We need a servo motor for the belt-driven axes of our packaging machines, with a holding brake and absolute position built in. It should give 8.8 Nm at standstill, 6.73 Nm at 4000 rpm (2.82 kW) and 20.72 Nm at peak, from our 400 to 480 V drive, in a hall of up to 40 °C. Belt pull is 490 N at the middle of the shaft, with no thrust, and I want 30,000 hours from the bearings at full speed. With the power off, the brake must hold the full 8.8 Nm. It gets 24 V. Position is 23 bit, multi-turn, SIL 2. IP51 with the shaft level is enough.

It bolts to an IEC FF130 face: four M8 on a 130 mm circle, with a 110 mm bore that goes right through our plate. The bolts go in from the motor's side. The shaft is 24 j6, 50 mm long, with an 8 x 7 key and an M8 thread in its end. Pulleys need at least 35 mm of seat, and what holds them on comes with the motor. Motors sit side by side at 130 mm. Keep it within 235 mm behind the mounting face, 130 mm above the shaft's centre, and 10 kg, so one fitter can lift it. Everything runs through our one-cable plug: eight contacts, 11.9 mm nose with a keyway. The fitter must be able to turn the connector by hand through at least 270 degrees, it has to stay where he leaves it, and it must stand a 200 N pull on the cable.

Plan on 5,000 a year. We wind, machine and assemble in house, and our suppliers cover castings of all kinds, extrusions, sheet metal, forgings, pressed powder, plastics, rubber, springs, boards, grinding and coating.

# The design

**What the belt and the drive ask for**

The belt pulls 25 mm in front of the mounting face. With bearing centres 8.5 and 118 mm behind it, the front bearing carries 490 × 143 / 109.5 = 640 N. That is the main load on the structure. The torque cases are 8.8 Nm continuous, 20.72 Nm at peak, and 8.8 Nm held by the brake without power. The connector sees 200 N of pull.

**How large a stator fits between the mounting bolts**

M8 washers are 16 mm across, so on a 130 mm circle their inner edges lie 57 mm from the axis. A round body of 114 mm would just fit, but leaves no place for the screws that hold the motor together. I take a 114 mm square with its corners cut back for the bolt heads. M5 screws and tie bolts then stand on both sides of each mounting hole. A stator of 104 mm leaves a 5 mm housing wall at the flats.

With a rotor 53 mm across and a stack 75 mm long, 8.8 Nm needs a shear in the air gap of 8.8 / (2π × 0.0265² × 0.075) = 27 kPa, which is normal for surface magnets. Using up the length limit with a 100 mm stack would ease this to 20 kPa. But each millimetre of stack adds about 0.06 kg of iron, copper, shaft and housing, so the motor would gain 1.5 kg and pass 10 kg.

**Winding for 480 V through a narrow slot**

Twelve teeth and eight poles give short coil heads. Each tooth carries 44 turns of four parallel 0.56 mm wires, and four coils in series make a phase of 176 turns. At an estimated 0.8 mWb a tooth, the 7 mm teeth run at 0.8 mWb / (7 × 75 mm²) = 1.5 T and the motor gives about 1.2 Nm/A. That means 7.4 A at stall and, with the iron partly saturated, about 20 A at peak. At 4000 rpm the back-EMF between two lines is 1.2 × 419 / √3 = 290 V, which leaves 110 V of a 400 V supply for the winding's own drop, still to be worked out.

Separate tooth segments would take more copper, but put twelve joints in a ring that must keep a 0.7 mm air gap. I choose one-piece sheets of M400-50A. A 1.7 mm winding needle passes their 2.6 mm slot mouths, and 43% of the lined slot is copper. The price is 7.5 A/mm² at stall, so the heat run matters. A ring board joins the coil ends, and epoxy fills the coil heads and, at the front, carries their heat to the housing.

The rotor has three rows of eight NdFeB magnets. Each row is turned 5 degrees against the last to reduce cogging, and an aramid band holds them.

**Keeping the stator fixed when it is hot**

The stack is shrunk into the aluminium housing with 0.1 mm of interference. Aluminium grows faster than steel, and the grip is gone near 100 °C. A retaining compound therefore bonds the stack as well. Peak torque shears that bond with only 20,720 / (π × 104 × 75 × 52) = 0.02 MPa. A dog-point screw in a groove of the stack backs it up, and could carry the peak torque alone at 42 MPa of shear.

**Shaft and bearings**

The fixed bearing is a 6205 in front, next to the belt. At a rating of 14 kN it lasts (14,000 / 640)³ million turns, or about 44,000 hours at 4000 rpm. A plate clamps its outer ring and a lock nut its inner ring. The rear 6203 floats against a wave washer, because housing and shaft grow apart by about 0.1 mm between the bearings at 80 K.

The shaft is C45, with its seats ground. Bending at the 23.8 mm relief beside the front bearing is 490 × 26 / 1,323 = 10 MPa, and peak torque adds 8 MPa of shear. Tripled for notches, that makes 50 MPa against some 250 MPa of fatigue strength, so the standard shaft end sets its size. The lock nut's nose ends 11 mm in front of the mounting face and leaves 39 mm of seat. On a 35 mm hub alone, the end washer would stop at the shaft's end and leave the hub 4 mm of play. A steel spacer of 4.3 mm between hub and washer brings the two to 39.3 mm, so that at nominal size the washer clamps them. The key ends 4.5 mm short of the shaft's end, clear of the spacer. A hub longer than 39 mm goes on without it.

**Where the brake goes**

Between front bearing and rotor, the brake would shed dust on the magnets and could be reached only by pulling the rotor. I put it behind the rear bearing, with its magnet flat on the rear shield, which takes the coil's heat.

Six springs of 129 N press a friction disc between two faces at 30.6 mm mean radius. They hold 6 × 129 × 2 × 0.3 × 0.0306 = 14 Nm, and 10 Nm if friction drops to 0.22. The gap is 0.15 mm. Spacer, seat and disc are held to ±0.02 mm and the armature to ±0.01 mm, so a new brake has 0.08 to 0.22 mm.

**An encoder that follows the shaft**

The encoder is a bought unit on a taper in the shaft's end. Screwed rigidly to the shield, its bearings would have to absorb the shaft's run-out and about 0.15 mm of growth. A flat torque arm of 0.4 mm spring steel stops it from turning, and yields in the other directions.

**A connector that turns and stays put**

Three phases, earth, two brake wires and a data pair that also feeds the encoder use all eight contacts. A neck locked by a clamp screw would need a tool and could be left loose. Here a 400 N wave spring draws the neck down on its base. At a friction of 0.15, that resists with 400 × 0.15 × (0.016 + 0.013) = 1.7 Nm, plus the O-ring's drag. The spring also outweighs the 200 N cable pull, so the joint doesn't lift in a straight pull. A cast post stops the neck after 325 degrees, and the leads hang slack in the tower to take up the twist.

**How the pieces are made at 5,000 a year**

Front shield, rear shield, encoder cover and connector base are die-cast in A380, with stock only on the faces that are cut. The housing is a 6063 extrusion. Cast with 1 degree of draft, its bore would be 1.7 mm off per side over 100 mm. The extrusion is straight and brings its tie-bolt ways with it.

Sheets, bearing keeper, end washer and torque arm are stamped. Brake hub, armature and counterplate are pressed and sintered, and ground where they must fit. Insulators and contact insert are moulded in glass-filled PA6.

**Assembly and service**

The rotor is built up on its shaft. The front shield with its bearing goes on, then the wound housing, then the rear shield with the tie bolts. The tower follows, and the wired receptacle drops its plugs through the tower's 17 mm bore. The brake is tested on the bench and screwed in as a unit. Its hub is pressed on with the shaft's front end on an anvil, so that no bearing takes the force. Encoder and cover close the motor. Four screws open it again for encoder, plugs and brake.

**Check against the brief**

- Torque, speed and power: to be tested, with a heat run at 40 °C.
- Bearing life of 30,000 hours: fatigue life is 44,000 hours at the front by calculation. The life of the grease in a hot motor is to be worked out from the bearings' temperature, and tested; the grease isn't chosen yet.
- Brake, 8.8 Nm and 24 V: 10 to 14 Nm by calculation, with a 24 V coil. To be tested.
- Length 235 mm: met, 210 mm.
- Height 130 mm: met, 117.6 mm without the cable's plug.
- Pitch 130 mm: met, 116.2 mm at the widest joint.
- Mass 10 kg: estimated at 9 kg, to be weighed.
- Mounting face, shaft end and cable plug: nominal sizes met as drawn. The model's tolerances don't hold the shaft to j6 yet, nor the 110 mm pilot to a fit.
- Pulley seat 35 mm: met, 39 mm.
- Pulley fastening: supplied, but its grip isn't sure. End washer, screw and spacer come with the motor. A 35 mm hub and the 4.3 mm spacer stand 0.3 mm past the shaft's end, which ±0.3 mm on the hub can use up. The spacer must be longer.
- Swivel 270 degrees: met, 325 degrees. Whether 1.7 Nm and the O-ring's drag turn easily by hand and still hold the setting is to be tested.
- Cable pull 200 N: in a straight pull the joint stays closed under its 400 N spring. A sideways pull and the plug's latch are to be tested, but 200 N across the shell's mouth tips the neck with 7.2 Nm (36 mm), against 6.9 Nm from the spring (17.2 mm). The spring must be stronger, or the spigot shown to carry the tilt.
- Position, 23 bit and multi-turn: met by the bought encoder's rating. It is rated SIL 2 as well, but its fastening to shaft and shield is still to be proven for that.
- IP51: to be tested. There is no shaft seal, only a 0.25 mm gap round the lock nut and the bearing's own seal behind it.

Weak spots that stay open:

- The braked shaft has up to 0.6 degrees of play, from spline and armature guides. The buyer must say whether his axes bear that; if not, both need closer fits.
- The hot coil is estimated to lift the armature over 0.26 mm. A brake that starts at 0.22 mm has little room for wear, so it is for holding and not for regular stopping. Wear from emergency stops must be worked out; past 0.04 mm the coil needs more pull.

design.py (build123d, millimetres) builds the pieces and their assembly, and ends with product, the parts list, where each made piece names the folder of its shop programs. Its other words: bodies: what moves as one, the first standing still; joins: how the copies of a body hold; joints: a tree, each at 0 in the pose drawn; holds_by: the pair that keeps a setting, or hand, or load; stops: copies that meet at the end of a range; springs: their two ends; cables: drawn only; order: each copy with the way it comes from, and how far; show: about six seconds of the product at work; stands: false if it is held, hung or bolted down; mounted: what a wall, door or bench holds; part_of: the larger machine; in_place: wound, tied or threaded where it sits; carries: the load of its use; yearly: how many are made in a year; spec: the ratings, loads, sizes and flows of such a product; drives: what moves each axis; tools: tool points with their payload; tolerances: datums, sizes and fits that matter, by piece. Part 1 of 3:

FILE: design.py
"""Brushless servo motor, 130 frame: 8.8 Nm, 4000 rpm, holding brake, absolute encoder, one swivel connector.

Pieces on the shaft's axis are drawn with Z along the shaft toward the rear and Y up; those of the tower with Z up.
A name that ends in _Y is a distance behind the mounting face. An outline is a list of corners (x, y, radius), anticlockwise.
"""
import math
from functools import cache

from build123d import *


# ---------------------------------------------------------------- shop sizes
STOCK = 0.5  # on the machined faces of die castings
CORE_DRAFT, BLEND = 3, 0.6  # degrees on short cores and bosses; radius in cast corners
LEAD_IN, EDGE = 0.5, 0.3
SPIGOT_PLAY, KEYWAY_FIT, PLUG_FIT = 0.01, 0.02, 0.04
PITCH = {2: 0.4, 2.5: 0.45, 3: 0.5, 4: 0.7, 5: 0.8, 8: 1.25}  # ISO 261, coarse
CLEARANCE = {2: 2.4, 2.5: 2.9, 3: 3.4, 4: 4.5, 5: 5.5, 8: 8.4}  # ISO 273
DRILL_POINT = 140
CORD, GLAND_DEPTH, GLAND_WIDTH = 1.5, 1.15, 2  # ISO 3601 O-rings and their grooves
SEAL_LEAD_L, SEAL_LEAD_ANGLE = 1.2, 20  # ISO 3601-2 lead-in for the shell's O-ring
GASKET_T, GASKET_GAP = 1, 0.8  # free, and squeezed down to the stops
COVER_STOP_D, FOOT_STOP_D, STOP_PLAY = 6, 6.6, 0.3  # round the screws; faced and left bare, they earth cover and tower

# ---------------------------------------------------------------- flange: IEC 60072 FF130
FRAME = 114
HALF = FRAME / 2
BOLT_CIRCLE, BOLT_HOLE = 130, 10
PILOT_D, PILOT_H = 110, 2.7
FLANGE_T, FLANGE_DRAFT = 12, 1
FLANGE_CORNER = [(HALF, 18, 100), (54.8, 54.8, 12), (36, HALF, 20)]
BOSS_D, BOSS_H, BOSS_EDGE, BOSS_ROOT = 58, 7, 1, 1.8
POCKET_IN, POCKET_OUT, POCKET_SPAN, POCKET_CORNER = 31, 48, 35, 3
POCKET_FLOOR, POCKET_DISH, POCKET_WALL = 8, 20, 3  # the floor is a cone, deepest at the boss
POCKET_ANGLES = (30, 150, 270)
TOOLING_R, TOOLING_D = 51.5, 4.5
TOOLING_END = 8
SCREW_FAR, SCREW_NEAR = 51, 32  # the body screws stand on both sides of each mounting hole
SCREW_WELL, SCREW_SEAT_Y = 10, 6
FRONT_DOWEL, REAR_DOWEL, DOWEL_D, DOWEL_L = (43, 34.5), (32, 51), 3, 10
DOWEL_HOLE = 3.1  # in the shields: their spigots centre them, and the dowels, tight in the housing, only clock them
SPIGOT_L, SPIGOT_IN = 6, 48.5
RECESS_Y = POCKET_FLOOR + POCKET_WALL
FRONT_WALL_Y, CORING_SPAN, KEEPER_BOSS_D = 1.5, 77, 9.2
SAVER_IN, SAVER_OUT, SAVER_DEPTH = 53, 55.8, 9  # cored slots that keep the shields' rims from being thick
FRONT_SAVERS = [(-81, -65), (-25, -9), (9, 25), (65, 81)]  # from angle to angle, on the right half
REAR_SAVERS = [(-76, -66), (-38, -9), (9, 67), (74.5, 81)]

# ---------------------------------------------------------------- body
HOUSING_END_Y, SHIELD_END_Y, BODY_END_Y = 112, 176, 210
HOUSING_L = HOUSING_END_Y - FLANGE_T
SHIELD_L = SHIELD_END_Y - HOUSING_END_Y
COVER_Y = SHIELD_END_Y + GASKET_GAP
COVER_L = BODY_END_Y - COVER_Y
TROUGH = [(HALF, 39.3, 4), (37.9, 36.2, 8.3), (36.6, HALF, 6)]  # the housing's corners take ISO 4762 M8 mounting bolts with ISO 7089 washers of 16
CHANNEL = [(HALF, 39, 3), (39.3, 39, 7), (36.6, HALF, 6)]  # upper corners of the two rear sections
TIE_CHANNEL = 5.8  # ISO 273 coarse for M5: the tie bolts' ways through the housing stay as extruded
SEAM = 0.6  # chamfer on the housing's rear edge
CUT_BACK = [(21, -55.8, 10), (39.5, -41, 20), (HALF, -34.5, 4)]  # lower corners of the two rear sections
SHELL_DRAFT, ROOM_DRAFT = 1, 1.3
ROOM_HALF, ROOM_LOW, ROOM_SHOULDER = 54.8, 53.6, 36.7  # inside of the rear sections at their joint
COVER_SCREW_X, COVER_SCREW_LOW, COVER_SCREW_HIGH, COLUMN = 53, -31.5, 34.7, 4.1
ROOM = [(20.2, -ROOM_LOW, 8), (38.4, -39, 20), (COVER_SCREW_X - COLUMN, -35, 1.6), (COVER_SCREW_X - COLUMN, COVER_SCREW_LOW + COLUMN, 3.6),
        (ROOM_HALF, COVER_SCREW_LOW + COLUMN, 1.6), (ROOM_HALF, COVER_SCREW_HIGH - COLUMN, 1.6), (COVER_SCREW_X - COLUMN, COVER_SCREW_HIGH - COLUMN, 3.6),
        (COVER_SCREW_X - COLUMN, ROOM_SHOULDER, 1.6), (37.4, ROOM_SHOULDER, 7), (34.6, ROOM_HALF, 4)]
REAR_WALL = (8.5, 11.3)  # from the rear shield's joint face
WINDOW_IN, WINDOW_OUT, WINDOW_SPAN, WINDOW_ANGLE = 28, 46, 68, 104  # the stator's leads pass with their socket
RIB_W, RIB_LOW, RIB_END, RIB_DRAFT, RIB_SPOT_D = 8.6, 47.5, 52, 0.6, 12  # under the tower; the ends are spot-faced and left bare
ARM_RIB_W, ARM_SCREW_X = 8, 49.5  # ribs for the encoder's torque arm
TIE_BOSS_D, TIE_BOSS_END, TIE_CORE, TIE_CORE_DEPTH = 10, 20, 4, 14
COVER_WELL, COVER_WELL_DEPTH = 6.8, 7  # the draft leaves 6.3 round the M3 heads
COVER_WALL, COVER_EDGE = 3, 1
GUIDE_W, GUIDE_T, GUIDE_H, GUIDE_PLAY, GUIDE_ASIDE = 4, 2.2, 3, 0.25, 14  # lugs that centre the cover

# ---------------------------------------------------------------- bearings: ISO 15; bore, outside, width, inner ring's rim
FRONT_BEARING, FRONT_BEARING_Y = (25, 52, 15, 33.6), 1  # 6205
REAR_BEARING, REAR_BEARING_Y = (17, 40, 12, 24.4), HOUSING_END_Y  # 6203
JOURNAL_FIT = 0.01  # k5
KEEPER_Y = FRONT_BEARING_Y + FRONT_BEARING[2]
KEEPER_D, KEEPER_BORE, KEEPER_T, KEEPER_SCREW_R = 74, 45, 2, 31.5
KEEPER_GRIP = 0.15  # the outer ring stands proud of its seat, so that the keeper always clamps it
KEEPER_FACE = KEEPER_Y - KEEPER_GRIP
KEEPER_ANGLES = tuple(a + 60 for a in POCKET_ANGLES)
WAVE, WAVE_GAP, WAVE_PRELOAD = (4, 33, 39.6, 0.36), 2, 0.3  # waves, bore, outside and thickness
REAR_BOSS_D, REAR_LIP_D = 48, 33  # the lip's bore also centres the brake
RING_D, RING_BORE, RING_T, RING_PLAY = 46, 34.5, 4, 0.1
RING_SCREWS, RING_SCREW_R, RING_WELL, RING_WELL_DEPTH = 12, 20, 4.2, 2.2
WEB_BORE = 35
NUT_D, NUT_NOSE_D, NUT_NOSE_L = 34, 28, 4  # the nose is the shoulder for a pulley or coupling
NUT_PITCH = 0.75  # DIN 13-4 M25 x 0.75: the nut's core of 24.25 and the thread's root of 24.08 both clear the shaft end
NUT_L = BOSS_H + FRONT_BEARING_Y
NUT_HOLES, NUT_HOLE_R, NUT_HOLE_D, NUT_HOLE_DEPTH = 6, 15.2, 2, 3

# ---------------------------------------------------------------- stator
SLOTS, SLOT_ANGLE = 12, 30
LAM_T, LAMS = 0.5, 150
STACK_Y, STACK_L = 30, LAMS * LAM_T
STACK_END_Y = STACK_Y + STACK_L
STATOR_D, STATOR_BORE, SHRINK_FIT, FRONT_BORE = 104, 54.4, 0.1, 103
STACK_MIDDLE = STACK_Y + STACK_L / 2
LOCK_ANGLE, LOCK_FLOOR, LOCK_W, LOCK_PLAY = 285, 49.5, 3.55, 0.1  # radial groove behind a tooth, for the dog point that keys the stack
TOOTH_W, TOOTH_IN, TOOTH_OUT, SLOT_MOUTH, SLOT_LIP = 7, 29.5, 45, 2.6, 1
LEAD_ANGLE = 120  # the slot over which the phase leads leave
FIRST_TOOTH = LEAD_ANGLE + SLOT_ANGLE / 2
LINER_T, COIL_GAP, COIL_END_D = 0.25, 2.1, 1.3  # a winding needle of 1.7 passes in the gap; a coil's end is four strands twisted
COIL_IN, COIL_OUT, START_R, FINISH_R = 29.8, 44.6, 30.5, 43.5
INSULATOR_D, INSULATOR_BORE, INSULATOR_T, INSULATOR_H = 96, 55.6, 1.5, 9.5
LIP_T, LIP_H, PEG_D, PEG_H, PEG_R = 1.4, 6.5, 2, 2.5, 46.5
BOARD_D, BOARD_BORE, BOARD_T, LEAD_HOLE, TERMINAL_HOLE, NOTCH_W = 96, 57, 1.6, 1.5, 1.8, 2.2
BOARD_Y = STACK_END_Y + INSULATOR_H
TERMINAL_R, TERMINAL_STEP = 42.5, 7.5
TERMINALS = [(TERMINAL_R, LEAD_ANGLE + k * TERMINAL_STEP) for k in (-1, 0, 1)]  # U, V, W: radius and angle
SENSOR_AT, SENSOR_D, SENSOR_L, SENSOR_HOLE = (39, LEAD_ANGLE - SLOT_ANGLE), 2.8, 5, 2.5
RESIN_OVER_BOARD, RESIN_OVER_WALL, RESIN_STEP_D, RESIN_PLAY = 2.4, 1, 76, 0.04
RESIN_H = INSULATOR_H + BOARD_T + RESIN_OVER_BOARD

# ---------------------------------------------------------------- rotor
SHAFT_D, SHAFT_OUT, SHAFT_TAP, SHAFT_TAP_DEPTH = 24, 50, 8, 19  # 24 j6 with a DIN 332 D centre; a hub has 39 of seat, up to the lock nut's nose
KEY, KEY_DEPTH, KEY_Y = (8, 7, 32), 4, -45.5  # DIN 6885 A; clear of the pulley spacer
KEY_ANGLE = -30
THREAD_Y, RELIEF_Y, RELIEF_D = -9.5, -2, 23.8  # the thread starts inside the nut
COLLAR_D, SEAT_D, CORE_FIT, SHOULDER_D = 33, 30, 0.05, 22
POLES, ROWS, SKEW = 8, 3, 5
CORE_D, NIB_W, NIB_H, MAGNET_T, MAGNET_SPAN, BAND_T = 46, 2.6, 1, 3.2, 38, 0.3
ROW_L, ROW_TURN = STACK_L / ROWS, 360 / POLES + SKEW
CORE_PIN_D, CORE_PIN_L, CORE_PIN_R, CORE_PIN_PLAY = 3, STACK_L - LAM_T, 19, 0.05
BALANCE_D, BALANCE_BORE, BALANCE_T = 50, 29.97, 4
PASS_D, PASS_Y = 16.8, 126  # the rear bearing slides over this stretch
HUB_SEAT_D, HUB_Y, HUB_L, HUB_FIT, HUB_PULLER_R = 15, 160, 10, 0.02, 13
HUB_KEY, HUB_KEY_DEPTH, HUB_KEY_Y, HUB_KEYWAY = (5, 5, 12), 3, 156.5, (9.8, 5.01)  # DIN 6885 A
HUB_CLIP, CLIP_PLAY = (14.3, 1, 2.2, 3.6), 0.1  # DIN 471 15 x 1: groove, thickness, back and lug
TAIL_D, TAIL_Y, SHAFT_END_Y = 13, 173, 175
TAPER_D, TAPER_L, TAPER_TIP = 9.25, 7.5, 6.75  # encoder cone 1:3
WASHER_D, WASHER_T = 28, 3
PULLEY_SPACER = (24.1, 28, 4.3)  # bore, outside, length: with a hub of 35 it stands 0.3 past the shaft's end
STUB_COLLAR_D, STUB_COLLAR_L, STUB_D, STUB_L = 13, 5, 11, 11
STUB_SHANK, STUB_SOCKET, STUB_SOCKET_DEPTH = 18, 5, 4

# ---------------------------------------------------------------- brake
# Six springs of 129 N on two faces at 30.6 mean radius hold 14 Nm at a friction of 0.3, and 10 Nm at 0.22.
# Lifting the armature over its widest gap takes 380 ampere-turns; the coil gives 430 when it is hot and 10 % short of its voltage.
BRAKE_D, BRAKE_SCREW_R, BRAKE_BOSS_D, BRAKE_SEAT_D, SCREW_NOTCH = 88, 38.5, 9.5, 89, 8
BRAKE_ANGLES = (30, 150, 270)  # mounting screws; the spacers stand between them
MAGNET_Y, MAGNET_L, MAGNET_BORE, BRAKE_PILOT_L, BRAKE_PILOT_PLAY = 130, 22, 21, 3, 0.05
POLE_Y, BRAKE_GAP = MAGNET_Y + MAGNET_L, 0.15
GAP_CUT_BAND, GAP_GROUND_BAND = 0.02, 0.01  # plus or minus, on the four sizes that set the gap
ARMATURE_Y, ARMATURE_T = POLE_Y + BRAKE_GAP, 7
DISC_Y, DISC_T, DISC_D, DISC_FACE_D, DISC_RELIEF = ARMATURE_Y + ARMATURE_T, 6, 68, 54, 0.5
PLATE_Y, PLATE_T, PLATE_BORE = DISC_Y + DISC_T, 4, 48
BRAKE_END_Y = PLATE_Y + PLATE_T
SPACER_D, SPACER_BORE, SPACER_PLAY, SPACER_SEAT_D, SPACER_SEAT_DEPTH = 7, 4.3, 0.15, 7.05, 3
SPACER_L = PLATE_Y - POLE_Y + SPACER_SEAT_DEPTH
GROOVE_IN, GROOVE_OUT, GROOVE_DEPTH = 22, 33, 15.6
POST_R, POST_ANGLE, POST_D, POST_H, POST_SLOT, POST_SLOT_DEPTH = 48, 45, 7, 4, 8, 8
SPRINGS, SPRING_D, SPRING_WIRE, SPRING_COILS, SPRING_FREE = 6, 8, 1.6, 7, 21.7
SPRING_POCKET, SPRING_POCKET_DEPTH = 8.5, 18
SPRING_L = SPRING_POCKET_DEPTH + BRAKE_GAP
SPLINES, SPLINE_ROOT, SPLINE_TIP, SPLINE_FOOT, SPLINE_TOP, SPLINE_PLAY = 12, 18, 20.5, 5.6, 3.8, 0.06

# ---------------------------------------------------------------- encoder
ARM_Y, ARM_T, ARM_BORE, ARM_PILOT_PLAY = SHIELD_END_Y, 0.4, 15, 0.05
ARM_CORNER = [(ARM_SCREW_X + 4, 6, 3), (36, 6, 5), (28, 3.5, 5), (24.3, 3.5, 0.5), (24.3, 23.2, 4)]
ARM_WINDOW = [(16, 15.5, 0.5), (2.5, 15.5, 0.4), (2.5, 14.3, 0.4), (14.8, 6, 2)]
ARM_SLIT, ARM_SLIT_X, ARM_SLIT_Y = 0.8, (22.9, 16.5), (15.6, 16.9)  # width, and the ends of the upright and the level pair
ENCODER_Y, ENCODER_D, ENCODER_L, ENCODER_SHAFT_D, ENCODER_SCREW_R = ARM_Y + ARM_T, 36, 28, 10, 12
ENCODER_ANGLES = (90, 210, 330)
ENCODER_SEAT_Y = 200
SOCKET_Z, SOCKET_TOP, PLUG = 21, 22, (8, 4, 7)

# ---------------------------------------------------------------- connector tower
TOWER_Y, PAD_H = 132, 56.8
FOOT_Z = PAD_H + GASKET_GAP
FOOT_W, FOOT_L, FOOT_T, FOOT_CORNER, FOOT_SCREW = 43, 39, 5, 3.5, (18, 16)
TOWER_D, TOWER_FLATS, TOWER_H, TOWER_DRAFT = 41, 35, 24, 1
LEAD_WAY = 20
SWIVEL_D, SWIVEL_PLAY, SWIVEL_RANGE, SWIVEL_SEAL_H = 28, 0.06, 325, 15.5
STEM_D, STEM_BORE, STEM_END, STEM_MARGIN, STEM_PLAY = 22, 17, 0.6, 1.6, 0.6  # the harness's plugs pass through the bore
STEM_CLIP, SHIM = (21, 1.2, 2.8, 4.2), (22.1, 30, 1)  # DIN 471 22 x 1.2 and DIN 988 22 x 30 x 1
SWIVEL_WAVE, SWIVEL_WAVE_GAP = (3, 22.4, 30, 0.8), 1.4  # 400 N on faces at 16 and 13 radius: with the O-ring, 2 to 3 Nm
CLIP_H = STEM_END + STEM_MARGIN  # heights above the foot's underside
SHIM_H = CLIP_H + STEM_CLIP[1]
LEDGE_H, LEDGE_T, RECESS_D, LEDGE_FACE_D = SHIM_H + SHIM[2] + SWIVEL_WAVE_GAP, 3, 32, 30.8
STOP_R, STOP_D, LUG_H, LUG_OUT, LUG_GAP = 13.1, 4, 2.5, 13.2, 0.4  # a post on the ledge runs in a track round the neck
NECK_D, NECK_H = 39, 14
SHELL_FLANGE_D, SHELL_FLANGE_T, SHELL_SCREWS, SHELL_SCREW_R, SHELL_WELL, SHELL_WELL_DEPTH = 45, 5, 6, 16.5, 5.2, 3
# Push-in receptacle for the maker's one cable. Its plug has a nose of 11.9 with a keyway, latches behind the lip, and has sleeves 9 long.
BARREL_D, BARREL_H, MOUTH_D, MOUTH_L = 18, 22, 12, 2
SHELL_PILOT_D, SHELL_PILOT_L, SHELL_BORE, SHELL_KEY_W, SHELL_KEY_R = 22, 10, 14, 2, 4.8
SHELL_COLLAR_D = 24.1  # pushes the O-ring past the neck's lead-in, and closes its groove
INSERT_D, INSERT_H, INSERT_FLANGE_T, INSERT_PLAY, CRIMP_SEAT = 13.8, 21, 2, 0.2, 6
INSERT_FLANGE_D, GATE_FLAT = 21.7, 0.7  # the gate's vestige stands on a flat, clear of the neck's bore
SHUT_OFF_DRAFT = 4  # on the window of the earth leaf, where the mould's halves shut on each other
SKIRT_D, SKIRT_L = 15, 9  # it reaches 5 past the bare crimp barrels
POWER_PIN, POWER_WELL, POWER_PIN_R = (2.4, 1.8, 1.5), 3.4, 4.15  # crimp barrel, shank and pin
SIGNAL_PIN, SIGNAL_WELL, SIGNAL_PIN_R = (1.7, 0.9, 0.6), 2, 4.7
PHASE_ANGLES, SIGNAL_ANGLES, EARTH_ANGLE = (315, 225), (138, 175, 42, 5), 90  # A, B; F, G, E, H; the key lies across from the earth pin
EARTH_LEAD_IN, LEAF_W, LEAF_T, LEAF_TOUCH, LEAF_SLOT = 1.5, 1.4, 0.3, 1.5, 2.3  # the earth pin mates first, and earths the shell
CRIMP_L, PIN_SUNK, PIN_PLAY, LANCE_SEAT = 10, 3, 0.1, 8
PIN_L = INSERT_H - PIN_SUNK - CRIMP_SEAT
LANCE_L, LANCE_T, LANCE_CATCH = 4, 0.12, 0.35
NECK_Z = FOOT_Z + TOWER_H
SHELL_Z = NECK_Z + NECK_H
INSERT_Z = SHELL_Z - SHELL_PILOT_L - INSERT_PLAY

# ---------------------------------------------------------------- wiring
TERMINAL_T, TERMINAL_L, TERMINAL_BARREL, LOCK_WASHER_T = 0.8, 13, 3.6, 0.5  # earth lug
PHASE_AT, PHASE_BODY, PHASE_NOSE, PHASE_PITCH = (-28, 45.5), (7, 14, 17), (5, 12, 8), 4.2  # socket of the stator's leads, and the nose of its plug
PHASE_GRIP, EAR_D, EAR_T = 8, 8, 2
POWER_LEAD, SIGNAL_LEAD, SENSOR_LEAD, LEAD_BEND = 2.2, 1.2, 0.9, 3.2  # 1.5, 0.34 and 0.14 mm2 in ETFE; radius of their bends, in diameters
LOW_LANE, HIGH_LANE, SENSOR_LANE = 46.5, 50.4, 44  # heights of their ways over the brake
SLACK_TURN, POWER_BOW, SIGNAL_BOW, SPREAD = 45, 1.2, 1.45, 1.1  # in the tower they hang slack, so far round its axis and so many times out from it
GROMMET_D, GROMMET_L, GROMMET_FIT, GASKET_HOLE = 24, 3.5, 0.4, 24.8


# ================================================================ outlines and tools of drawing
def polar(radius, angle):
    return radius * math.cos(math.radians(angle)), radius * math.sin(math.radians(angle))


def turned(corners, angle):
    """The corners turned about the origin."""
    c, s = polar(1, angle)
    return [(x * c - y * s, x * s + y * c, *r) for x, y, *r in corners]


def with_left(corners):
    """The right half of an outline and its mirror image."""
    return corners + [(-x, y, *r) for x, y, *r in reversed(corners)]


def with_lower(corners):
    """The upper half of an outline and its mirror image."""
    return [(x, -y, *r) for x, y, *r in reversed(corners)] + corners


def four(x, y):
    return [(x, y), (-x, y), (-x, -y), (x, -y)]


def inset(corners, by):
    """The outline moved inward all round."""
    moved = []
    for before, corner, after in zip(corners[-1:] + corners, corners, corners[1:] + corners):
        here = Vector(corner[:2])
        a, b = (here - Vector(before[:2])).normalized(), (Vector(after[:2]) - here).normalized()
        point = here + Vector(-a.Y - b.Y, a.X + b.X) * (by / (1 + a.dot(b)))
        moved.append((point.X, point.Y, *(r - math.copysign(1, a.cross(b).Z) * by for r in corner[2:])))
    return moved


def bends(corners):
    """For each corner, the start, middle and end of its arc, or the corner alone if it is sharp."""
    for before, corner, after in zip(corners[-1:] + corners, corners, corners[1:] + corners):
        here = Vector(corner[:2])
        if len(corner) == 2:
            yield [here]
            continue
        a, b = (Vector(before[:2]) - here).normalized(), (Vector(after[:2]) - here).normalized()
        half, radius = math.acos(a.dot(b)) / 2, corner[2]
        reach = radius / math.tan(half)
        yield [here + a * reach, here + (a + b).normalized() * (radius / math.sin(half) - radius), here + b * reach]


def outline(corners, plane=Plane.XY):
    """A sketch of straight sides with rounded corners."""
    arcs = list(bends(corners))
    with BuildSketch(plane) as sketch:
        with BuildLine():
            for arc, following in zip(arcs, arcs[1:] + arcs):
                if len(arc) == 3:
                    ThreePointArc(*arc)
                Line(arc[-1], following[0])
        make_face()
    return sketch.sketch


def section(points):
    """A half section of points (radius, z), to be revolved about Z."""
    return outline(points, Plane.XZ)


def sector(inner, outer, span, angle, corner=0):
    """A piece of a ring, centred on the angle."""
    with BuildSketch() as sketch:
        Circle(outer)
        Circle(inner, mode=Mode.SUBTRACT)
        Polygon((0, 0), polar(2 * outer, angle - span / 2), polar(2 * outer, angle + span / 2), align=None, mode=Mode.INTERSECT)
        if corner:
            fillet(sketch.vertices(), corner)
    return sketch.sketch


def drafted(sketch, start, end, draft, blend=0):
    """A boss or core from z = start to end that narrows by the draft; its far edge may be blended."""
    with BuildPart() as prism:
        extrude(sketch, amount=abs(end - start), taper=draft)
        if blend:
            fillet(prism.faces().sort_by(Axis.Z)[-1].edges(), blend)
        if end < start:
            mirror(about=Plane.XY, mode=Mode.REPLACE)
    return prism.part.moved(Pos(0, 0, start))


def savers(spans, start, end):
    """The cores of the slots in a joint face, on both halves."""
    return [drafted(sector(SAVER_IN, SAVER_OUT, last - first, middle, 1.2), start, end, CORE_DRAFT)
            for first, last in spans for middle in ((first + last) / 2, 180 - (first + last) / 2)]


def cone(d, start, end, draft, *blend):
    """A round core pin or post, d across at z = start; its far edge may be blended."""
    with BuildPart() as pin:
        revolve(section([(0, start), (d / 2, start), (d / 2 - slope(end - start, draft), end, *blend), (0, end)]), Axis.Z)
    return pin.part


def boss(d, start, end, draft):
    """A round boss that blends into the wall at z = start."""
    rim, buried = d / 2 + 1.5 * BLEND, start - math.copysign(BLEND, end - start)
    with BuildPart() as post:
        revolve(section([(0, buried), (rim, buried), (rim, start), (d / 2, start, BLEND), (d / 2 - slope(end - start, draft), end), (0, end)]), Axis.Z)
    return post.part


def slope(length, draft):
    return abs(length) * math.tan(math.radians(draft))


def point_length(d):
    return slope(d / 2, 90 - DRILL_POINT / 2)


def drill_depth(size, depth):
    """How deep a blind thread is drilled."""
    return depth + 3 * PITCH[size]


def drilled(d, depth):
    """A blind hole from z = 0 downward, with the drill's point."""
    with BuildPart() as hole:
        revolve(section([(0, 0), (0, -depth - point_length(d)), (d / 2, -depth), (d / 2, 0)]), Axis.Z)
    return hole.part


def tapped(size, depth):
    """A blind thread from z = 0 downward, with its drilled run-out."""
    with BuildPart() as hole:
        add(drilled(size - PITCH[size], drill_depth(size, depth)))
        Cylinder(size / 2, depth, align=HANGING)
    return hole.part


def from_front(z, points):
    """Places for holes that enter a face which looks toward -Z."""
    return [Location((x, y, z), (180, 0, 0)) for x, y in points]


def from_rear(z, points):
    return [Location((x, y, z)) for x, y in points]


def ring_section(bore, d, start, end, inner=0, outer=0):
    """The half section of a ring, with chamfers in the bore and on the outside."""
    points = [(bore / 2, start + inner), (bore / 2 + inner, start), (d / 2 - outer, start), (d / 2, start + outer),
              (d / 2, end - outer), (d / 2 - outer, end), (bore / 2 + inner, end), (bore / 2, end - inner)]
    return list(dict.fromkeys(points))


def spigot(bore, root, way):
    """The contour of a housing spigot, from its tip to its root and on over the joint face."""
    r, tip = (bore - SPIGOT_PLAY) / 2, root + way * SPIGOT_L
    return [(SPIGOT_IN - 1, tip), (r - LEAD_IN, tip), (r, tip - way * LEAD_IN), (r, root), (CLEAR_R, root)]


def gland(bore, middle):
    """An O-ring groove that seals in this bore: the diameter of its floor, and where it starts and ends."""
    return bore - 2 * GLAND_DEPTH, middle - GLAND_WIDTH / 2, middle + GLAND_WIDTH / 2


def groove_section(floor, start, end):
    return section(ring_section(floor, floor + 4 * GLAND_WIDTH, start, end))


STANDING, HANGING = (Align.CENTER, Align.CENTER, Align.MIN), (Align.CENTER, Align.CENTER, Align.MAX)
FLANGE_OUTLINE = with_left(with_lower(FLANGE_CORNER))
HOUSING_OUTLINE = with_left(with_lower(TROUGH))
REAR_OUTLINE = with_left(CUT_BACK + CHANNEL)
COVER_OUTLINE = inset(REAR_OUTLINE, -slope(SHIELD_L, SHELL_DRAFT))
ROOM_OUTLINE = with_left(ROOM)
FOOT_OUTLINE = [(x, y, FOOT_CORNER) for x, y in four(FOOT_W / 2, FOOT_L / 2)]
GASKET_OUTLINE = with_left(with_lower([(FOOT_W / 2, 7, 3), (9, FOOT_L / 2, 3)]))  # clear of the four stops
ARM_OUTLINE = with_left(with_lower(ARM_CORNER))
CLEAR_R = 76  # beyond the corners of the body

MOUNTING_HOLES = four(*polar(BOLT_CIRCLE / 2, 45))
TOOLING_HOLES = four(*polar(TOOLING_R, 45))
TIE_BOLTS, BODY_SCREWS = four(SCREW_FAR, SCREW_NEAR), four(SCREW_NEAR, SCREW_FAR)
KEEPER_SCREWS = [polar(KEEPER_SCREW_R, a) for a in KEEPER_ANGLES]
RING_HOLES = [polar(RING_SCREW_R, 360 * (k + 0.5) / RING_SCREWS) for k in range(RING_SCREWS)]
NUT_PIN_HOLES = [polar(NUT_HOLE_R, 360 * (k + 0.25) / NUT_HOLES) for k in range(NUT_HOLES)]
BRAKE_SCREWS = [polar(BRAKE_SCREW_R, a) for a in BRAKE_ANGLES]
SPACER_ANGLES = tuple(a + 60 for a in BRAKE_ANGLES)
SPACERS = [polar(BRAKE_SCREW_R, a) for a in SPACER_ANGLES]
SPRING_SEATS = [polar(BRAKE_SCREW_R, 360 * k / SPRINGS) for k in range(SPRINGS)]
ARM_SCREWS = [(ARM_SCREW_X, 0), (-ARM_SCREW_X, 0)]
ENCODER_SCREWS = [polar(ENCODER_SCREW_R, a) for a in ENCODER_ANGLES]
COVER_SCREWS = with_left([(COVER_SCREW_X, COVER_SCREW_LOW), (COVER_SCREW_X, COVER_SCREW_HIGH)])
FOOT_SCREWS = four(*FOOT_SCREW)
SHELL_HOLES = [polar(SHELL_SCREW_R, 360 * k / SHELL_SCREWS) for k in range(SHELL_SCREWS)]
POWER_PINS = [*(polar(POWER_PIN_R, a) for a in PHASE_ANGLES), (0, 0), polar(POWER_PIN_R, EARTH_ANGLE)]  # A, B, C, earth
SIGNAL_PINS = [polar(SIGNAL_PIN_R, a) for a in SIGNAL_ANGLES]
CORE_HOLES = [polar(CORE_PIN_R, side - row * ROW_TURN) for row in range(ROWS) for side in (0, 180)]  # a pair for each row of magnets
PULLER_HOLES = [(0, HUB_PULLER_R), (0, -HUB_PULLER_R)]
TOOTH_ANGLES = [FIRST_TOOTH + k * SLOT_ANGLE for k in range(SLOTS)]
SLOT_ANGLES = [a - SLOT_ANGLE / 2 for a in TOOTH_ANGLES]
PEG_ANGLES = TOOTH_ANGLES[::4]
EARTH_AT, EAR_AT = with_left([(FOOT_SCREW[0], RIB_LOW)])

# Thread lengths and hole depths
KEEPER_THREAD, BODY_THREAD, TIE_THREAD, COVER_THREAD, FOOT_THREAD, EARTH_THREAD = 9.5, 12, 15.5, 9.5, 7, 8.5
ARM_THREAD, SHELL_THREAD, ENCODER_THREAD, PLATE_THREAD, DOWEL_DEPTH = 7, 7, 21.5, 11, 6.5


# ================================================================ front shield
RING_SEAT = [(RING_D / 2 + EDGE, -BOSS_H), (RING_D / 2, EDGE - BOSS_H), (RING_D / 2, RING_T - BOSS_H), (WEB_BORE / 2, RING_T - BOSS_H)]
MOUNTING_FACE = [(BOSS_D / 2, -BOSS_H, BOSS_EDGE), (BOSS_D / 2, -PILOT_H, BOSS_ROOT),
                 (PILOT_D / 2 - LEAD_IN, -PILOT_H), (PILOT_D / 2, LEAD_IN - PILOT_H), (PILOT_D / 2, 0), (CLEAR_R, 0)]
FRONT_SPIGOT, FRONT_GLAND = spigot(FRONT_BORE, FLANGE_T, 1), gland(FRONT_BORE, FLANGE_T + SPIGOT_L / 2)
FRONT_SEAT = [(KEEPER_D / 2 + 2, KEEPER_FACE), (FRONT_BEARING[1] / 2 + LEAD_IN, KEEPER_FACE), (FRONT_BEARING[1] / 2, KEEPER_FACE - LEAD_IN),
              (FRONT_BEARING[1] / 2, FRONT_BEARING_Y), (KEEPER_BORE / 2, FRONT_BEARING_Y),
              (KEEPER_BORE / 2, FRONT_BEARING_Y - 0.5), (WEB_BORE / 2, FRONT_BEARING_Y - 0.5)]


def pocket_core(inner, start, floor):
    """The core on one side of a pocket's floor, from z = start to the cone that passes through floor at the boss."""
    way, width = math.copysign(1, FRONT_WALL_Y - start), POCKET_OUT - POCKET_IN
    dish = [(POCKET_IN + step, floor - math.copysign(slope(step, POCKET_DISH), step)) for step in (-1, width + 1)]
    with BuildPart() as core:
        add(drafted(sector(inner, POCKET_OUT, POCKET_SPAN, 0, POCKET_CORNER), start, start + way * FLANGE_T, CORE_DRAFT))
        revolve(section(dish + [(r, start - way) for r, _ in dish[::-1]]), Axis.Z, mode=Mode.INTERSECT)
        fillet(core.faces().filter_by(GeomType.CONE).sort_by(SortBy.AREA)[-1].edges(), BLEND)
    return core.part


@cache
def cast_front_shield():
    """The die casting, with stock on its turned faces. The die parts at the flange's back."""
    back, face, tip = FLANGE_T + STOCK, -PILOT_H - STOCK, FLANGE_T + SPIGOT_L + STOCK
    with BuildPart() as casting:
        add(drafted(outline(FLANGE_OUTLINE), back, -STOCK, FLANGE_DRAFT))
        add(cone(PILOT_D + 3 * STOCK, -STOCK, face, CORE_DRAFT))
        add(cone(BOSS_D + 5 * STOCK, face, -BOSS_H - STOCK, 3 * CORE_DRAFT))
        add(cone(FRONT_BORE + 3 * STOCK, back, tip, CORE_DRAFT))
        # Cored from the back, round the bearing's boss and between the pockets
        add(cone(2 * SPIGOT_IN + 1.3, tip, RECESS_Y, CORE_DRAFT, BLEND), mode=Mode.SUBTRACT)
        for angle in KEEPER_ANGLES:
            add(drafted(sector(POCKET_IN + 0.5, POCKET_OUT, CORING_SPAN, angle, 2), RECESS_Y, FRONT_WALL_Y, CORE_DRAFT, 1), mode=Mode.SUBTRACT)
        add(cone(2 * POCKET_IN, RECESS_Y, KEEPER_Y + STOCK, CORE_DRAFT))
        with Locations(KEEPER_SCREWS):
            add(cone(KEEPER_BOSS_D, 0, KEEPER_Y + STOCK, 2))
        add(cone(FRONT_BEARING[1] - STOCK, KEEPER_Y + STOCK, FRONT_BEARING_Y + STOCK, 2, BLEND), mode=Mode.SUBTRACT)
        add(savers(FRONT_SAVERS, back, back - SAVER_DEPTH), mode=Mode.SUBTRACT)
        # Cored from the front: ring seat, pockets, tooling and mounting holes, and the wells of the screws
        add(cone(RING_D - STOCK, -BOSS_H - STOCK, RING_T - BOSS_H - STOCK, CORE_DRAFT, BLEND), mode=Mode.SUBTRACT)
        add(cone(WEB_BORE - STOCK, face - 1, FRONT_BEARING_Y + STOCK, CORE_DRAFT), mode=Mode.SUBTRACT)
        with PolarLocations(0, len(POCKET_ANGLES), POCKET_ANGLES[0]):
            add([pocket_core(POCKET_IN, face, POCKET_FLOOR), pocket_core(KEEPER_D / 2, RECESS_Y, RECESS_Y)], mode=Mode.SUBTRACT)
        with Locations(TOOLING_HOLES):
            add(cone(TOOLING_D, face, TOOLING_END, CORE_DRAFT), mode=Mode.SUBTRACT)
        with Locations(MOUNTING_HOLES):
            add(cone(BOLT_HOLE - STOCK, -STOCK, back, 2), mode=Mode.SUBTRACT)
        with Locations(BODY_SCREWS):
            add(cone(SCREW_WELL, face, SCREW_SEAT_Y, 2), mode=Mode.SUBTRACT)
        for x, y in TIE_BOLTS:
            with BuildSketch(mode=Mode.PRIVATE) as notch:
                with Locations((x + math.copysign(SCREW_WELL / 2, x), y)):
                    SlotCenterToCenter(SCREW_WELL, SCREW_WELL)
            add(drafted(notch.sketch, face, SCREW_SEAT_Y, 2), mode=Mode.SUBTRACT)
    return casting.part


def make_front_shield():
    with BuildPart() as shield:
        add(cast_front_shield())
        revolve(section(RING_SEAT[::-1] + MOUNTING_FACE + FRONT_SPIGOT[::-1] + FRONT_SEAT), Axis.Z, mode=Mode.INTERSECT)
        revolve(groove_section(*FRONT_GLAND), Axis.Z, mode=Mode.SUBTRACT)
        for holes, d in ((MOUNTING_HOLES, BOLT_HOLE), (TIE_BOLTS + BODY_SCREWS, CLEARANCE[5]), (RING_HOLES, 2)):
            with Locations(holes):
                Hole(d / 2)
        with Locations(from_rear(KEEPER_FACE, KEEPER_SCREWS)):
            add(tapped(4, KEEPER_THREAD), mode=Mode.SUBTRACT)
        with Locations(from_rear(FLANGE_T, [FRONT_DOWEL])):
            add(drilled(DOWEL_HOLE, DOWEL_DEPTH), mode=Mode.SUBTRACT)
    return shield.part


def make_gap_ring():
    with BuildPart() as ring:
        revolve(section(ring_section(RING_BORE, RING_D - RING_PLAY, 0, RING_T, outer=EDGE)), Axis.Z)
        with Locations(from_front(0, RING_HOLES)):
            CounterBoreHole(CLEARANCE[2] / 2, RING_WELL / 2, RING_WELL_DEPTH)
    return ring.part


def make_bearing_keeper():
    with BuildPart() as keeper:
        with BuildSketch():
            Circle(KEEPER_D / 2)
            Circle(KEEPER_BORE / 2, mode=Mode.SUBTRACT)
            with Locations(KEEPER_SCREWS):
                Circle(CLEARANCE[4] / 2, mode=Mode.SUBTRACT)
        extrude(amount=KEEPER_T)
    return keeper.part


# ================================================================ housing and stator
HOUSING_BORE = [(FRONT_BORE / 2 + 0.4, 0), (FRONT_BORE / 2, 1), (FRONT_BORE / 2, STACK_Y - FLANGE_T),
                (STATOR_D / 2, STACK_Y - FLANGE_T), (STATOR_D / 2, HOUSING_L - 1), (STATOR_D / 2 + 0.4, HOUSING_L)]


def make_stator_housing():
    with BuildPart() as housing:
        extrude(outline(HOUSING_OUTLINE), amount=HOUSING_L)
        chamfer(housing.faces().sort_by(Axis.Z)[-1].edges(), SEAM)
        revolve(section([(0, 0), *HOUSING_BORE, (0, HOUSING_L)]), Axis.Z, mode=Mode.SUBTRACT)
        with Locations(TIE_BOLTS):
            Hole(TIE_CHANNEL / 2)
        with Locations(from_front(0, BODY_SCREWS)):
            add(tapped(5, BODY_THREAD), mode=Mode.SUBTRACT)
        with Locations(from_front(0, [FRONT_DOWEL]) + from_rear(HOUSING_L, [REAR_DOWEL])):
            add(drilled(DOWEL_D, DOWEL_DEPTH), mode=Mode.SUBTRACT)
        with Locations(Pos(0, 0, STACK_MIDDLE - FLANGE_T) * Rot(0, 0, LOCK_ANGLE) * Rot(0, 90, 0)):
            Cylinder(5 / 2, CLEAR_R, align=STANDING, mode=Mode.SUBTRACT)
    return housing.part


SLOT_FLANK = turned([(TOOTH_OUT, -TOOTH_W / 2, 0.5), (TOOTH_IN, -TOOTH_W / 2)], SLOT_ANGLE / 2)
SLOT_ROOT = (TOOTH_OUT / math.cos(math.radians(SLOT_ANGLE / 2)), 0)
SLOT_NECK = [(STATOR_BORE / 2 + SLOT_LIP, SLOT_MOUTH / 2), (STATOR_BORE / 2 - 1, SLOT_MOUTH / 2)]
SLOT_OUTLINE = with_lower(SLOT_FLANK + SLOT_NECK)[:4] + [SLOT_ROOT] + SLOT_FLANK + SLOT_NECK
LOCK_OUTLINE = turned(with_lower([(STATOR_D / 2 + 1, LOCK_W / 2), (LOCK_FLOOR, LOCK_W / 2)]), LOCK_ANGLE)


def make_stator_lamination():
    """One-piece ring for needle winding; the sheets carry a bonding varnish."""
    with BuildPart() as lamination:
        with BuildSketch():
            Circle((STATOR_D + SHRINK_FIT) / 2)
            Circle(STATOR_BORE / 2, mode=Mode.SUBTRACT)
            with PolarLocations(0, SLOTS, SLOT_ANGLES[0]):
                add(outline(SLOT_OUTLINE), mode=Mode.SUBTRACT)
            add(outline(LOCK_OUTLINE), mode=Mode.SUBTRACT)
        extrude(amount=LAM_T)
    return lamination.part


def make_slot_liner():
    with BuildPart() as liner:
        with BuildSketch():
            add(outline(SLOT_OUTLINE))
            add(outline(inset(SLOT_OUTLINE, LINER_T)), mode=Mode.SUBTRACT)
            Circle(STATOR_BORE / 2 + SLOT_LIP + 0.5, mode=Mode.SUBTRACT)
        extrude(amount=STACK_L / 2 + INSULATOR_T, both=True)
    return liner.part


@cache
def make_end_insulator():
    with BuildPart() as insulator:
        add(cone(INSULATOR_D, 0, INSULATOR_H, 1))
        add(drafted(outline([polar(SLOT_ROOT[0] + 0.25, a) for a in SLOT_ANGLES]), INSULATOR_H, INSULATOR_T, 1), mode=Mode.SUBTRACT)
        with BuildSketch():
            Circle(INSULATOR_BORE / 2)
            with PolarLocations(0, SLOTS, SLOT_ANGLES[0]):
                add(outline(SLOT_OUTLINE))
        extrude(amount=INSULATOR_T, mode=Mode.SUBTRACT)
        with PolarLocations(TOOTH_IN - LIP_T / 2, SLOTS, FIRST_TOOTH):
            add(drafted(outline(four(LIP_T / 2, TOOTH_W / 2 - 0.2)), INSULATOR_T, LIP_H, 1))
        with Locations([polar(PEG_R, a) for a in PEG_ANGLES]):
            add(cone(PEG_D, INSULATOR_H, INSULATOR_H + PEG_H, CORE_DRAFT))
    return insulator.part


@cache
def make_stator_coil():
    """Round a tooth that points along X, the needle lays 44 turns of 0.56 wire four times over, in parallel: 43 % of the slot is copper.
    Start and finish stand up for the board."""
    width, length = TOOTH_W + 2 * LINER_T, STACK_L + 2 * INSULATOR_T
    with BuildPart() as coil:
        for radius in (COIL_IN, COIL_OUT):
            build = slope(radius, SLOT_ANGLE / 2) - (width + COIL_GAP) / 2
            with BuildSketch(Plane.YZ.offset(radius)):
                RectangleRounded(width + 2 * build, length + 2 * build, build)
        loft(ruled=True)
        Box(STATOR_D, width, length, mode=Mode.SUBTRACT)
        with Locations((START_R, 0, length / 2 + 1), (FINISH_R, 0, length / 2 + 1)):
            Cylinder(COIL_END_D / 2, INSULATOR_H - INSULATOR_T + BOARD_T, align=STANDING)
    return coil.part


def make_ring_board():
    """Joins the coils four in series and the phases in star."""
    with BuildPart() as board:
        with BuildSketch():
            Circle(BOARD_D / 2)
            Circle(BOARD_BORE / 2, mode=Mode.SUBTRACT)
            with PolarLocations(PEG_R + NOTCH_W, len(PEG_ANGLES), FIRST_TOOTH):
                SlotCenterToCenter(2 * NOTCH_W, NOTCH_W, mode=Mode.SUBTRACT)
            with Locations([polar(r, a) for a in TOOTH_ANGLES for r in (START_R, FINISH_R)]):
                Circle(LEAD_HOLE / 2, mode=Mode.SUBTRACT)
            with Locations([polar(*at) for at in TERMINALS]):
                Circle(TERMINAL_HOLE / 2, mode=Mode.SUBTRACT)
            with Locations(polar(*SENSOR_AT)):
                Circle(SENSOR_HOLE / 2, mode=Mode.SUBTRACT)
        extrude(amount=BOARD_T)
    return board.part


@cache
def make_thermistor():
    with BuildPart() as sensor:
        Cylinder(SENSOR_D / 2, SENSOR_L, align=HANGING)
        fillet(sensor.edges().sort_by(Axis.Z)[0], 1)
    return sensor.part


def make_potting(rear):
    """The resin of one end. In front it reaches the housing; at the rear it buries the board, its joints and the roots of the leads."""
    wall = FRONT_BORE - RESIN_PLAY
    with BuildPart() as resin:
        with BuildSketch(Plane.XY.offset(INSULATOR_T)):
            RegularPolygon(SLOT_ROOT[0], SLOTS)
            Circle(INSULATOR_BORE / 2, mode=Mode.SUBTRACT)
        extrude(amount=INSULATOR_H - INSULATOR_T)
        if rear:
            revolve(section(ring_section(INSULATOR_BORE, BOARD_D, INSULATOR_H, RESIN_H)), Axis.Z)
            revolve(section(ring_section(BOARD_BORE, BOARD_D, INSULATOR_H, INSULATOR_H + BOARD_T)), Axis.Z, mode=Mode.SUBTRACT)
            for places, d in ((TERMINALS, POWER_LEAD), ([SENSOR_AT], SENSOR_HOLE)):
                with Locations([(*polar(*place), RESIN_H) for place in places]):
                    Cylinder(d / 2, RESIN_OVER_BOARD, align=HANGING, mode=Mode.SUBTRACT)
            with Locations((*polar(*SENSOR_AT), INSULATOR_H)):
                add(make_thermistor(), mode=Mode.SUBTRACT)
        else:
            revolve(section(ring_section(RESIN_STEP_D, wall, INSULATOR_H, INSULATOR_H + RESIN_OVER_WALL)), Axis.Z)
            revolve(section(ring_section(INSULATOR_D + RESIN_PLAY, wall, 0, INSULATOR_H)), Axis.Z)
        add(make_end_insulator(), mode=Mode.SUBTRACT)
        with Locations([Rot(0, 0, a) * Pos(0, 0, -STACK_L / 2) * Rot(0 if rear else 180, 0, 0) for a in TOOTH_ANGLES]):
            add(make_stator_coil(), mode=Mode.SUBTRACT)
    return resin.part


# ================================================================ rotor
SEAT_Y, SEAT_END_Y = STACK_Y - BALANCE_T, STACK_END_Y + BALANCE_T
CLIP_Y, CLIP_SLOT = HUB_Y + HUB_L, HUB_CLIP[1] + CLIP_PLAY
FRONT_JOURNAL, REAR_JOURNAL = FRONT_BEARING[0] + JOURNAL_FIT, REAR_BEARING[0] + JOURNAL_FIT
SHAFT_STEPS = [  # diameter, from, to
    (SHAFT_D, -SHAFT_OUT, THREAD_Y), (FRONT_BEARING[0], THREAD_Y, RELIEF_Y), (RELIEF_D, RELIEF_Y, FRONT_BEARING_Y),
    (FRONT_JOURNAL, FRONT_BEARING_Y, KEEPER_Y), (COLLAR_D, KEEPER_Y, SEAT_Y), (SEAT_D + CORE_FIT, SEAT_Y, SEAT_END_Y + 1),
    (SHOULDER_D, SEAT_END_Y + 1, REAR_BEARING_Y), (REAR_JOURNAL, REAR_BEARING_Y, PASS_Y), (PASS_D, PASS_Y, HUB_Y), (HUB_SEAT_D + HUB_FIT, HUB_Y, CLIP_Y),
    (HUB_CLIP[0], CLIP_Y, CLIP_Y + CLIP_SLOT), (HUB_SEAT_D + HUB_FIT, CLIP_Y + CLIP_SLOT, TAIL_Y), (TAIL_D, TAIL_Y, SHAFT_END_Y)]


def stepped(steps, sharp=()):
    """The contour of a stepped shaft; each outer corner has a lead-in, but for those at a z in sharp."""
    points, sizes = [], [0] + [d for d, _, _ in steps] + [0]
    for (d, start, end), before, after in zip(steps, sizes, sizes[2:]):
        first, last = (0 if z in sharp or other >= d else min(LEAD_IN, (d - other) / 2) for z, other in ((start, before), (end, after)))
        points += [(d / 2 - first, start), (d / 2, start + first), (d / 2, end - last), (d / 2 - last, end)]
    return list({(round(r, 4), round(z, 4)): (r, z) for r, z in points}.values())


SHARP_CORNERS = (KEEPER_Y, SEAT_Y, HUB_Y, CLIP_Y, CLIP_Y + CLIP_SLOT)
ENCODER_CONE = [(TAPER_D / 2, SHAFT_END_Y), (TAPER_TIP / 2, SHAFT_END_Y - TAPER_L), (TAPER_TIP / 2, SHAFT_END_Y - TAPER_L - 1)]
KEYWAYS = [(KEY, SHAFT_D / 2 - KEY_DEPTH, KEY_Y + KEY[2] / 2), (HUB_KEY, HUB_SEAT_D / 2 - HUB_KEY_DEPTH, HUB_KEY_Y + HUB_KEY[2] / 2)]
CENTRE_D = 11  # mouth of the 60 degree centre

def make_shaft():
    with BuildPart() as shaft:
        revolve(section([(0, -SHAFT_OUT), *stepped(SHAFT_STEPS, SHARP_CORNERS), *ENCODER_CONE, (0, ENCODER_CONE[-1][1])]), Axis.Z)
        with Locations(from_front(-SHAFT_OUT, [(0, 0)])):
            add(tapped(SHAFT_TAP, SHAFT_TAP_DEPTH), mode=Mode.SUBTRACT)
            Cone(0, CENTRE_D / 2, slope(CENTRE_D / 2, 60), align=HANGING, mode=Mode.SUBTRACT)
        with Locations((0, 0, SHAFT_END_Y)):
            add(tapped(4, ENCODER_THREAD), mode=Mode.SUBTRACT)
        for (width, height, length), floor, middle in KEYWAYS:
            with BuildSketch(Plane.YZ.offset(floor)):
                with Locations((0, middle)):
                    SlotOverall(length, width - KEYWAY_FIT, rotation=90)
            extrude(amount=height, mode=Mode.SUBTRACT)
    return shaft.part


def make_rotor_lamination():
    """Nibs between the poles place the magnets. Each row hangs on the two core pins by another pair of holes, which sets its skew."""
    with BuildPart() as lamination:
        with BuildSketch():
            Circle(CORE_D / 2)
            with PolarLocations(CORE_D / 2, POLES, 180 / POLES):
                RectangleRounded(2 * NIB_H, NIB_W, 0.3)
            Circle(SEAT_D / 2, mode=Mode.SUBTRACT)
            with Locations(CORE_HOLES):
                Circle((CORE_PIN_D + CORE_PIN_PLAY) / 2, mode=Mode.SUBTRACT)
        extrude(amount=LAM_T)
    return lamination.part


def make_magnet():
    with BuildPart() as magnet:
        extrude(sector(CORE_D / 2, CORE_D / 2 + MAGNET_T, MAGNET_SPAN, 0), amount=ROW_L)
    return magnet.part


def make_tube(bore, d, length, inner=0, outer=0):
    with BuildPart() as tube:
        revolve(section(ring_section(bore, d, 0, length, inner, outer)), Axis.Z)
    return tube.part


def make_rotor_band():
    return make_tube(CORE_D + 2 * MAGNET_T, CORE_D + 2 * (MAGNET_T + BAND_T), STACK_L)


def make_balance_ring():
    return make_tube(BALANCE_BORE, BALANCE_D, BALANCE_T, inner=LEAD_IN, outer=EDGE)


NUT_CONTOUR = [(NUT_NOSE_D / 2 - EDGE, -NUT_NOSE_L), (NUT_NOSE_D / 2, EDGE - NUT_NOSE_L), (NUT_NOSE_D / 2, 0),
               (NUT_D / 2 - EDGE, 0), (NUT_D / 2, EDGE), (NUT_D / 2, NUT_L - EDGE), (NUT_D / 2 - EDGE, NUT_L)]


def make_lock_nut():
    """M25 x 0.75, turned by a face pin spanner. It clamps the bearing, and its nose covers the thread and takes the thrust of the end screw."""
    with BuildPart() as nut:
        revolve(section([(FRONT_BEARING[0] / 2, -NUT_NOSE_L), *NUT_CONTOUR, (FRONT_BEARING[0] / 2, NUT_L)]), Axis.Z)
        with Locations(from_front(0, NUT_PIN_HOLES)):
            add(drilled(NUT_HOLE_D, NUT_HOLE_DEPTH), mode=Mode.SUBTRACT)
    return nut.part


def make_end_washer():
    """Hardened, as DIN 6340 washers are: it dishes at 25 kN, and the M8 gives 16."""
    return make_tube(CLEARANCE[SHAFT_TAP], WASHER_D, WASHER_T)


def make_pulley_spacer():
    """Goes between a hub of 35 and the end washer; until then the washer keeps it on the shaft, in front of the key."""
    return make_tube(*PULLEY_SPACER, outer=EDGE)


STUB_CONTOUR = [(SHAFT_TAP / 2 - 0.8, -STUB_SHANK), (SHAFT_TAP / 2, 0.8 - STUB_SHANK), (SHAFT_TAP / 2, 0), (STUB_COLLAR_D / 2, 0),
                (STUB_COLLAR_D / 2, STUB_COLLAR_L - 1), (STUB_D / 2, STUB_COLLAR_L), (STUB_D / 2, STUB_L - LEAD_IN), (STUB_D / 2 - LEAD_IN, STUB_L)]


def make_end_screw():
    """M8 collar screw that holds a pulley or coupling endwise on the shaft; the key carries the torque."""
    with BuildPart() as screw:
        revolve(section([(0, -STUB_SHANK), *STUB_CONTOUR, (0, STUB_L)]), Axis.Z)
        with BuildSketch(Plane.XY.offset(STUB_L)):
            RegularPolygon(STUB_SOCKET / 2, 6, major_radius=False)
        extrude(amount=-STUB_SOCKET_DEPTH, mode=Mode.SUBTRACT)
    return screw.part


# ================================================================ rear shield and cover
WAVE_SEAT = REAR_BEARING[2] + WAVE_GAP
BRAKE_SEAT = MAGNET_Y - HOUSING_END_Y
TOWER_AT, RIB_Y = TOWER_Y - HOUSING_END_Y, HOUSING_END_Y + RIB_END
PAD_W, PAD_END = FOOT_W + 1, TOWER_AT + FOOT_L / 2 + 0.5
REAR_SPIGOT, REAR_GLAND = spigot(STATOR_D, 0, -1), gland(STATOR_D, -SPIGOT_L / 2)
REAR_SEAT = [(REAR_BOSS_D / 2 + 2, -1), (REAR_BEARING[1] / 2 + LEAD_IN, -1), (REAR_BEARING[1] / 2, LEAD_IN - 1), (REAR_BEARING[1] / 2, WAVE_SEAT),
             (REAR_LIP_D / 2, WAVE_SEAT), (REAR_LIP_D / 2, BRAKE_SEAT + 1)]


def wall_rib(width, screw):
    """A rib that stands in from the upper wall, round a screw at this height."""
    return outline(with_left([(width / 2, screw - width / 2, width / 2 - 0.5), (width / 2, HALF - 1)]))


@cache
def cast_rear_shield():
    """The die casting, with stock on its machined faces. The die parts at the joint with the cover."""
    front, back, tip, lip = -STOCK, SHIELD_L + STOCK, -SPIGOT_L - STOCK, BRAKE_SEAT + STOCK
    with BuildPart() as casting:
        add(drafted(outline(COVER_OUTLINE), back, front, SHELL_DRAFT))
        add(cone(STATOR_D + 3 * STOCK, front, tip, CORE_DRAFT))
        add(cone(2 * SPIGOT_IN + 1, tip, REAR_WALL[0], 2, BLEND), mode=Mode.SUBTRACT)
        with BuildPart(mode=Mode.SUBTRACT):
            add(drafted(outline(ROOM_OUTLINE), back, REAR_WALL[1], ROOM_DRAFT, BLEND))
            with Locations(TIE_BOLTS):
                add(cone(TIE_BOSS_D, REAR_WALL[1], TIE_BOSS_END, CORE_DRAFT), mode=Mode.SUBTRACT)
        # Bearing boss
        add(boss(REAR_BOSS_D + 1, REAR_WALL[0], -1 - STOCK, CORE_DRAFT))
        add(boss(REAR_BOSS_D, REAR_WALL[1], lip, CORE_DRAFT))
        # Three feet, each tied to the boss by a rib: the brake's magnet lies on all of these, and gives them its heat
        with Locations(BRAKE_SCREWS):
            add(boss(BRAKE_BOSS_D, REAR_WALL[1], lip, CORE_DRAFT))
        with PolarLocations((BRAKE_SCREW_R + REAR_BEARING[1] / 2) / 2, len(BRAKE_ANGLES), BRAKE_ANGLES[0]):
            add(drafted(outline(four(8, 1.75)), REAR_WALL[1], lip, CORE_DRAFT))
        # Ribs that take the screws of tower, earth lug and phase socket, and two for the torque arm
        with Locations((FOOT_SCREW[0], 0), (-FOOT_SCREW[0], 0)):
            add(drafted(wall_rib(RIB_W, RIB_LOW), REAR_WALL[1], RIB_END + STOCK, RIB_DRAFT))
        with PolarLocations(0, len(ARM_SCREWS), 90):
            add(drafted(wall_rib(ARM_RIB_W, ARM_SCREW_X), REAR_WALL[1], back, RIB_DRAFT))
        # Cored from the front: leads for the tie bolts and the dowel, slots, bearing seat and window
        with Locations(TIE_BOLTS):
            add(cone(TIE_CORE, front, TIE_CORE_DEPTH, 2), mode=Mode.SUBTRACT)
        with Locations(with_left([REAR_DOWEL])):
            add(cone(DOWEL_D - 0.3, front, DOWEL_DEPTH, 2), mode=Mode.SUBTRACT)
        add(savers(REAR_SAVERS, front, front + SAVER_DEPTH), mode=Mode.SUBTRACT)
        add(cone(REAR_BEARING[1] - STOCK, -1 - STOCK, WAVE_SEAT - STOCK, 2, BLEND), mode=Mode.SUBTRACT)
        add(cone(REAR_LIP_D - STOCK, WAVE_SEAT - STOCK, lip, CORE_DRAFT), mode=Mode.SUBTRACT)
        add(drafted(sector(WINDOW_IN, WINDOW_OUT, WINDOW_SPAN, WINDOW_ANGLE, 3), REAR_WALL[0], REAR_WALL[1], CORE_DRAFT), mode=Mode.SUBTRACT)
    return casting.part
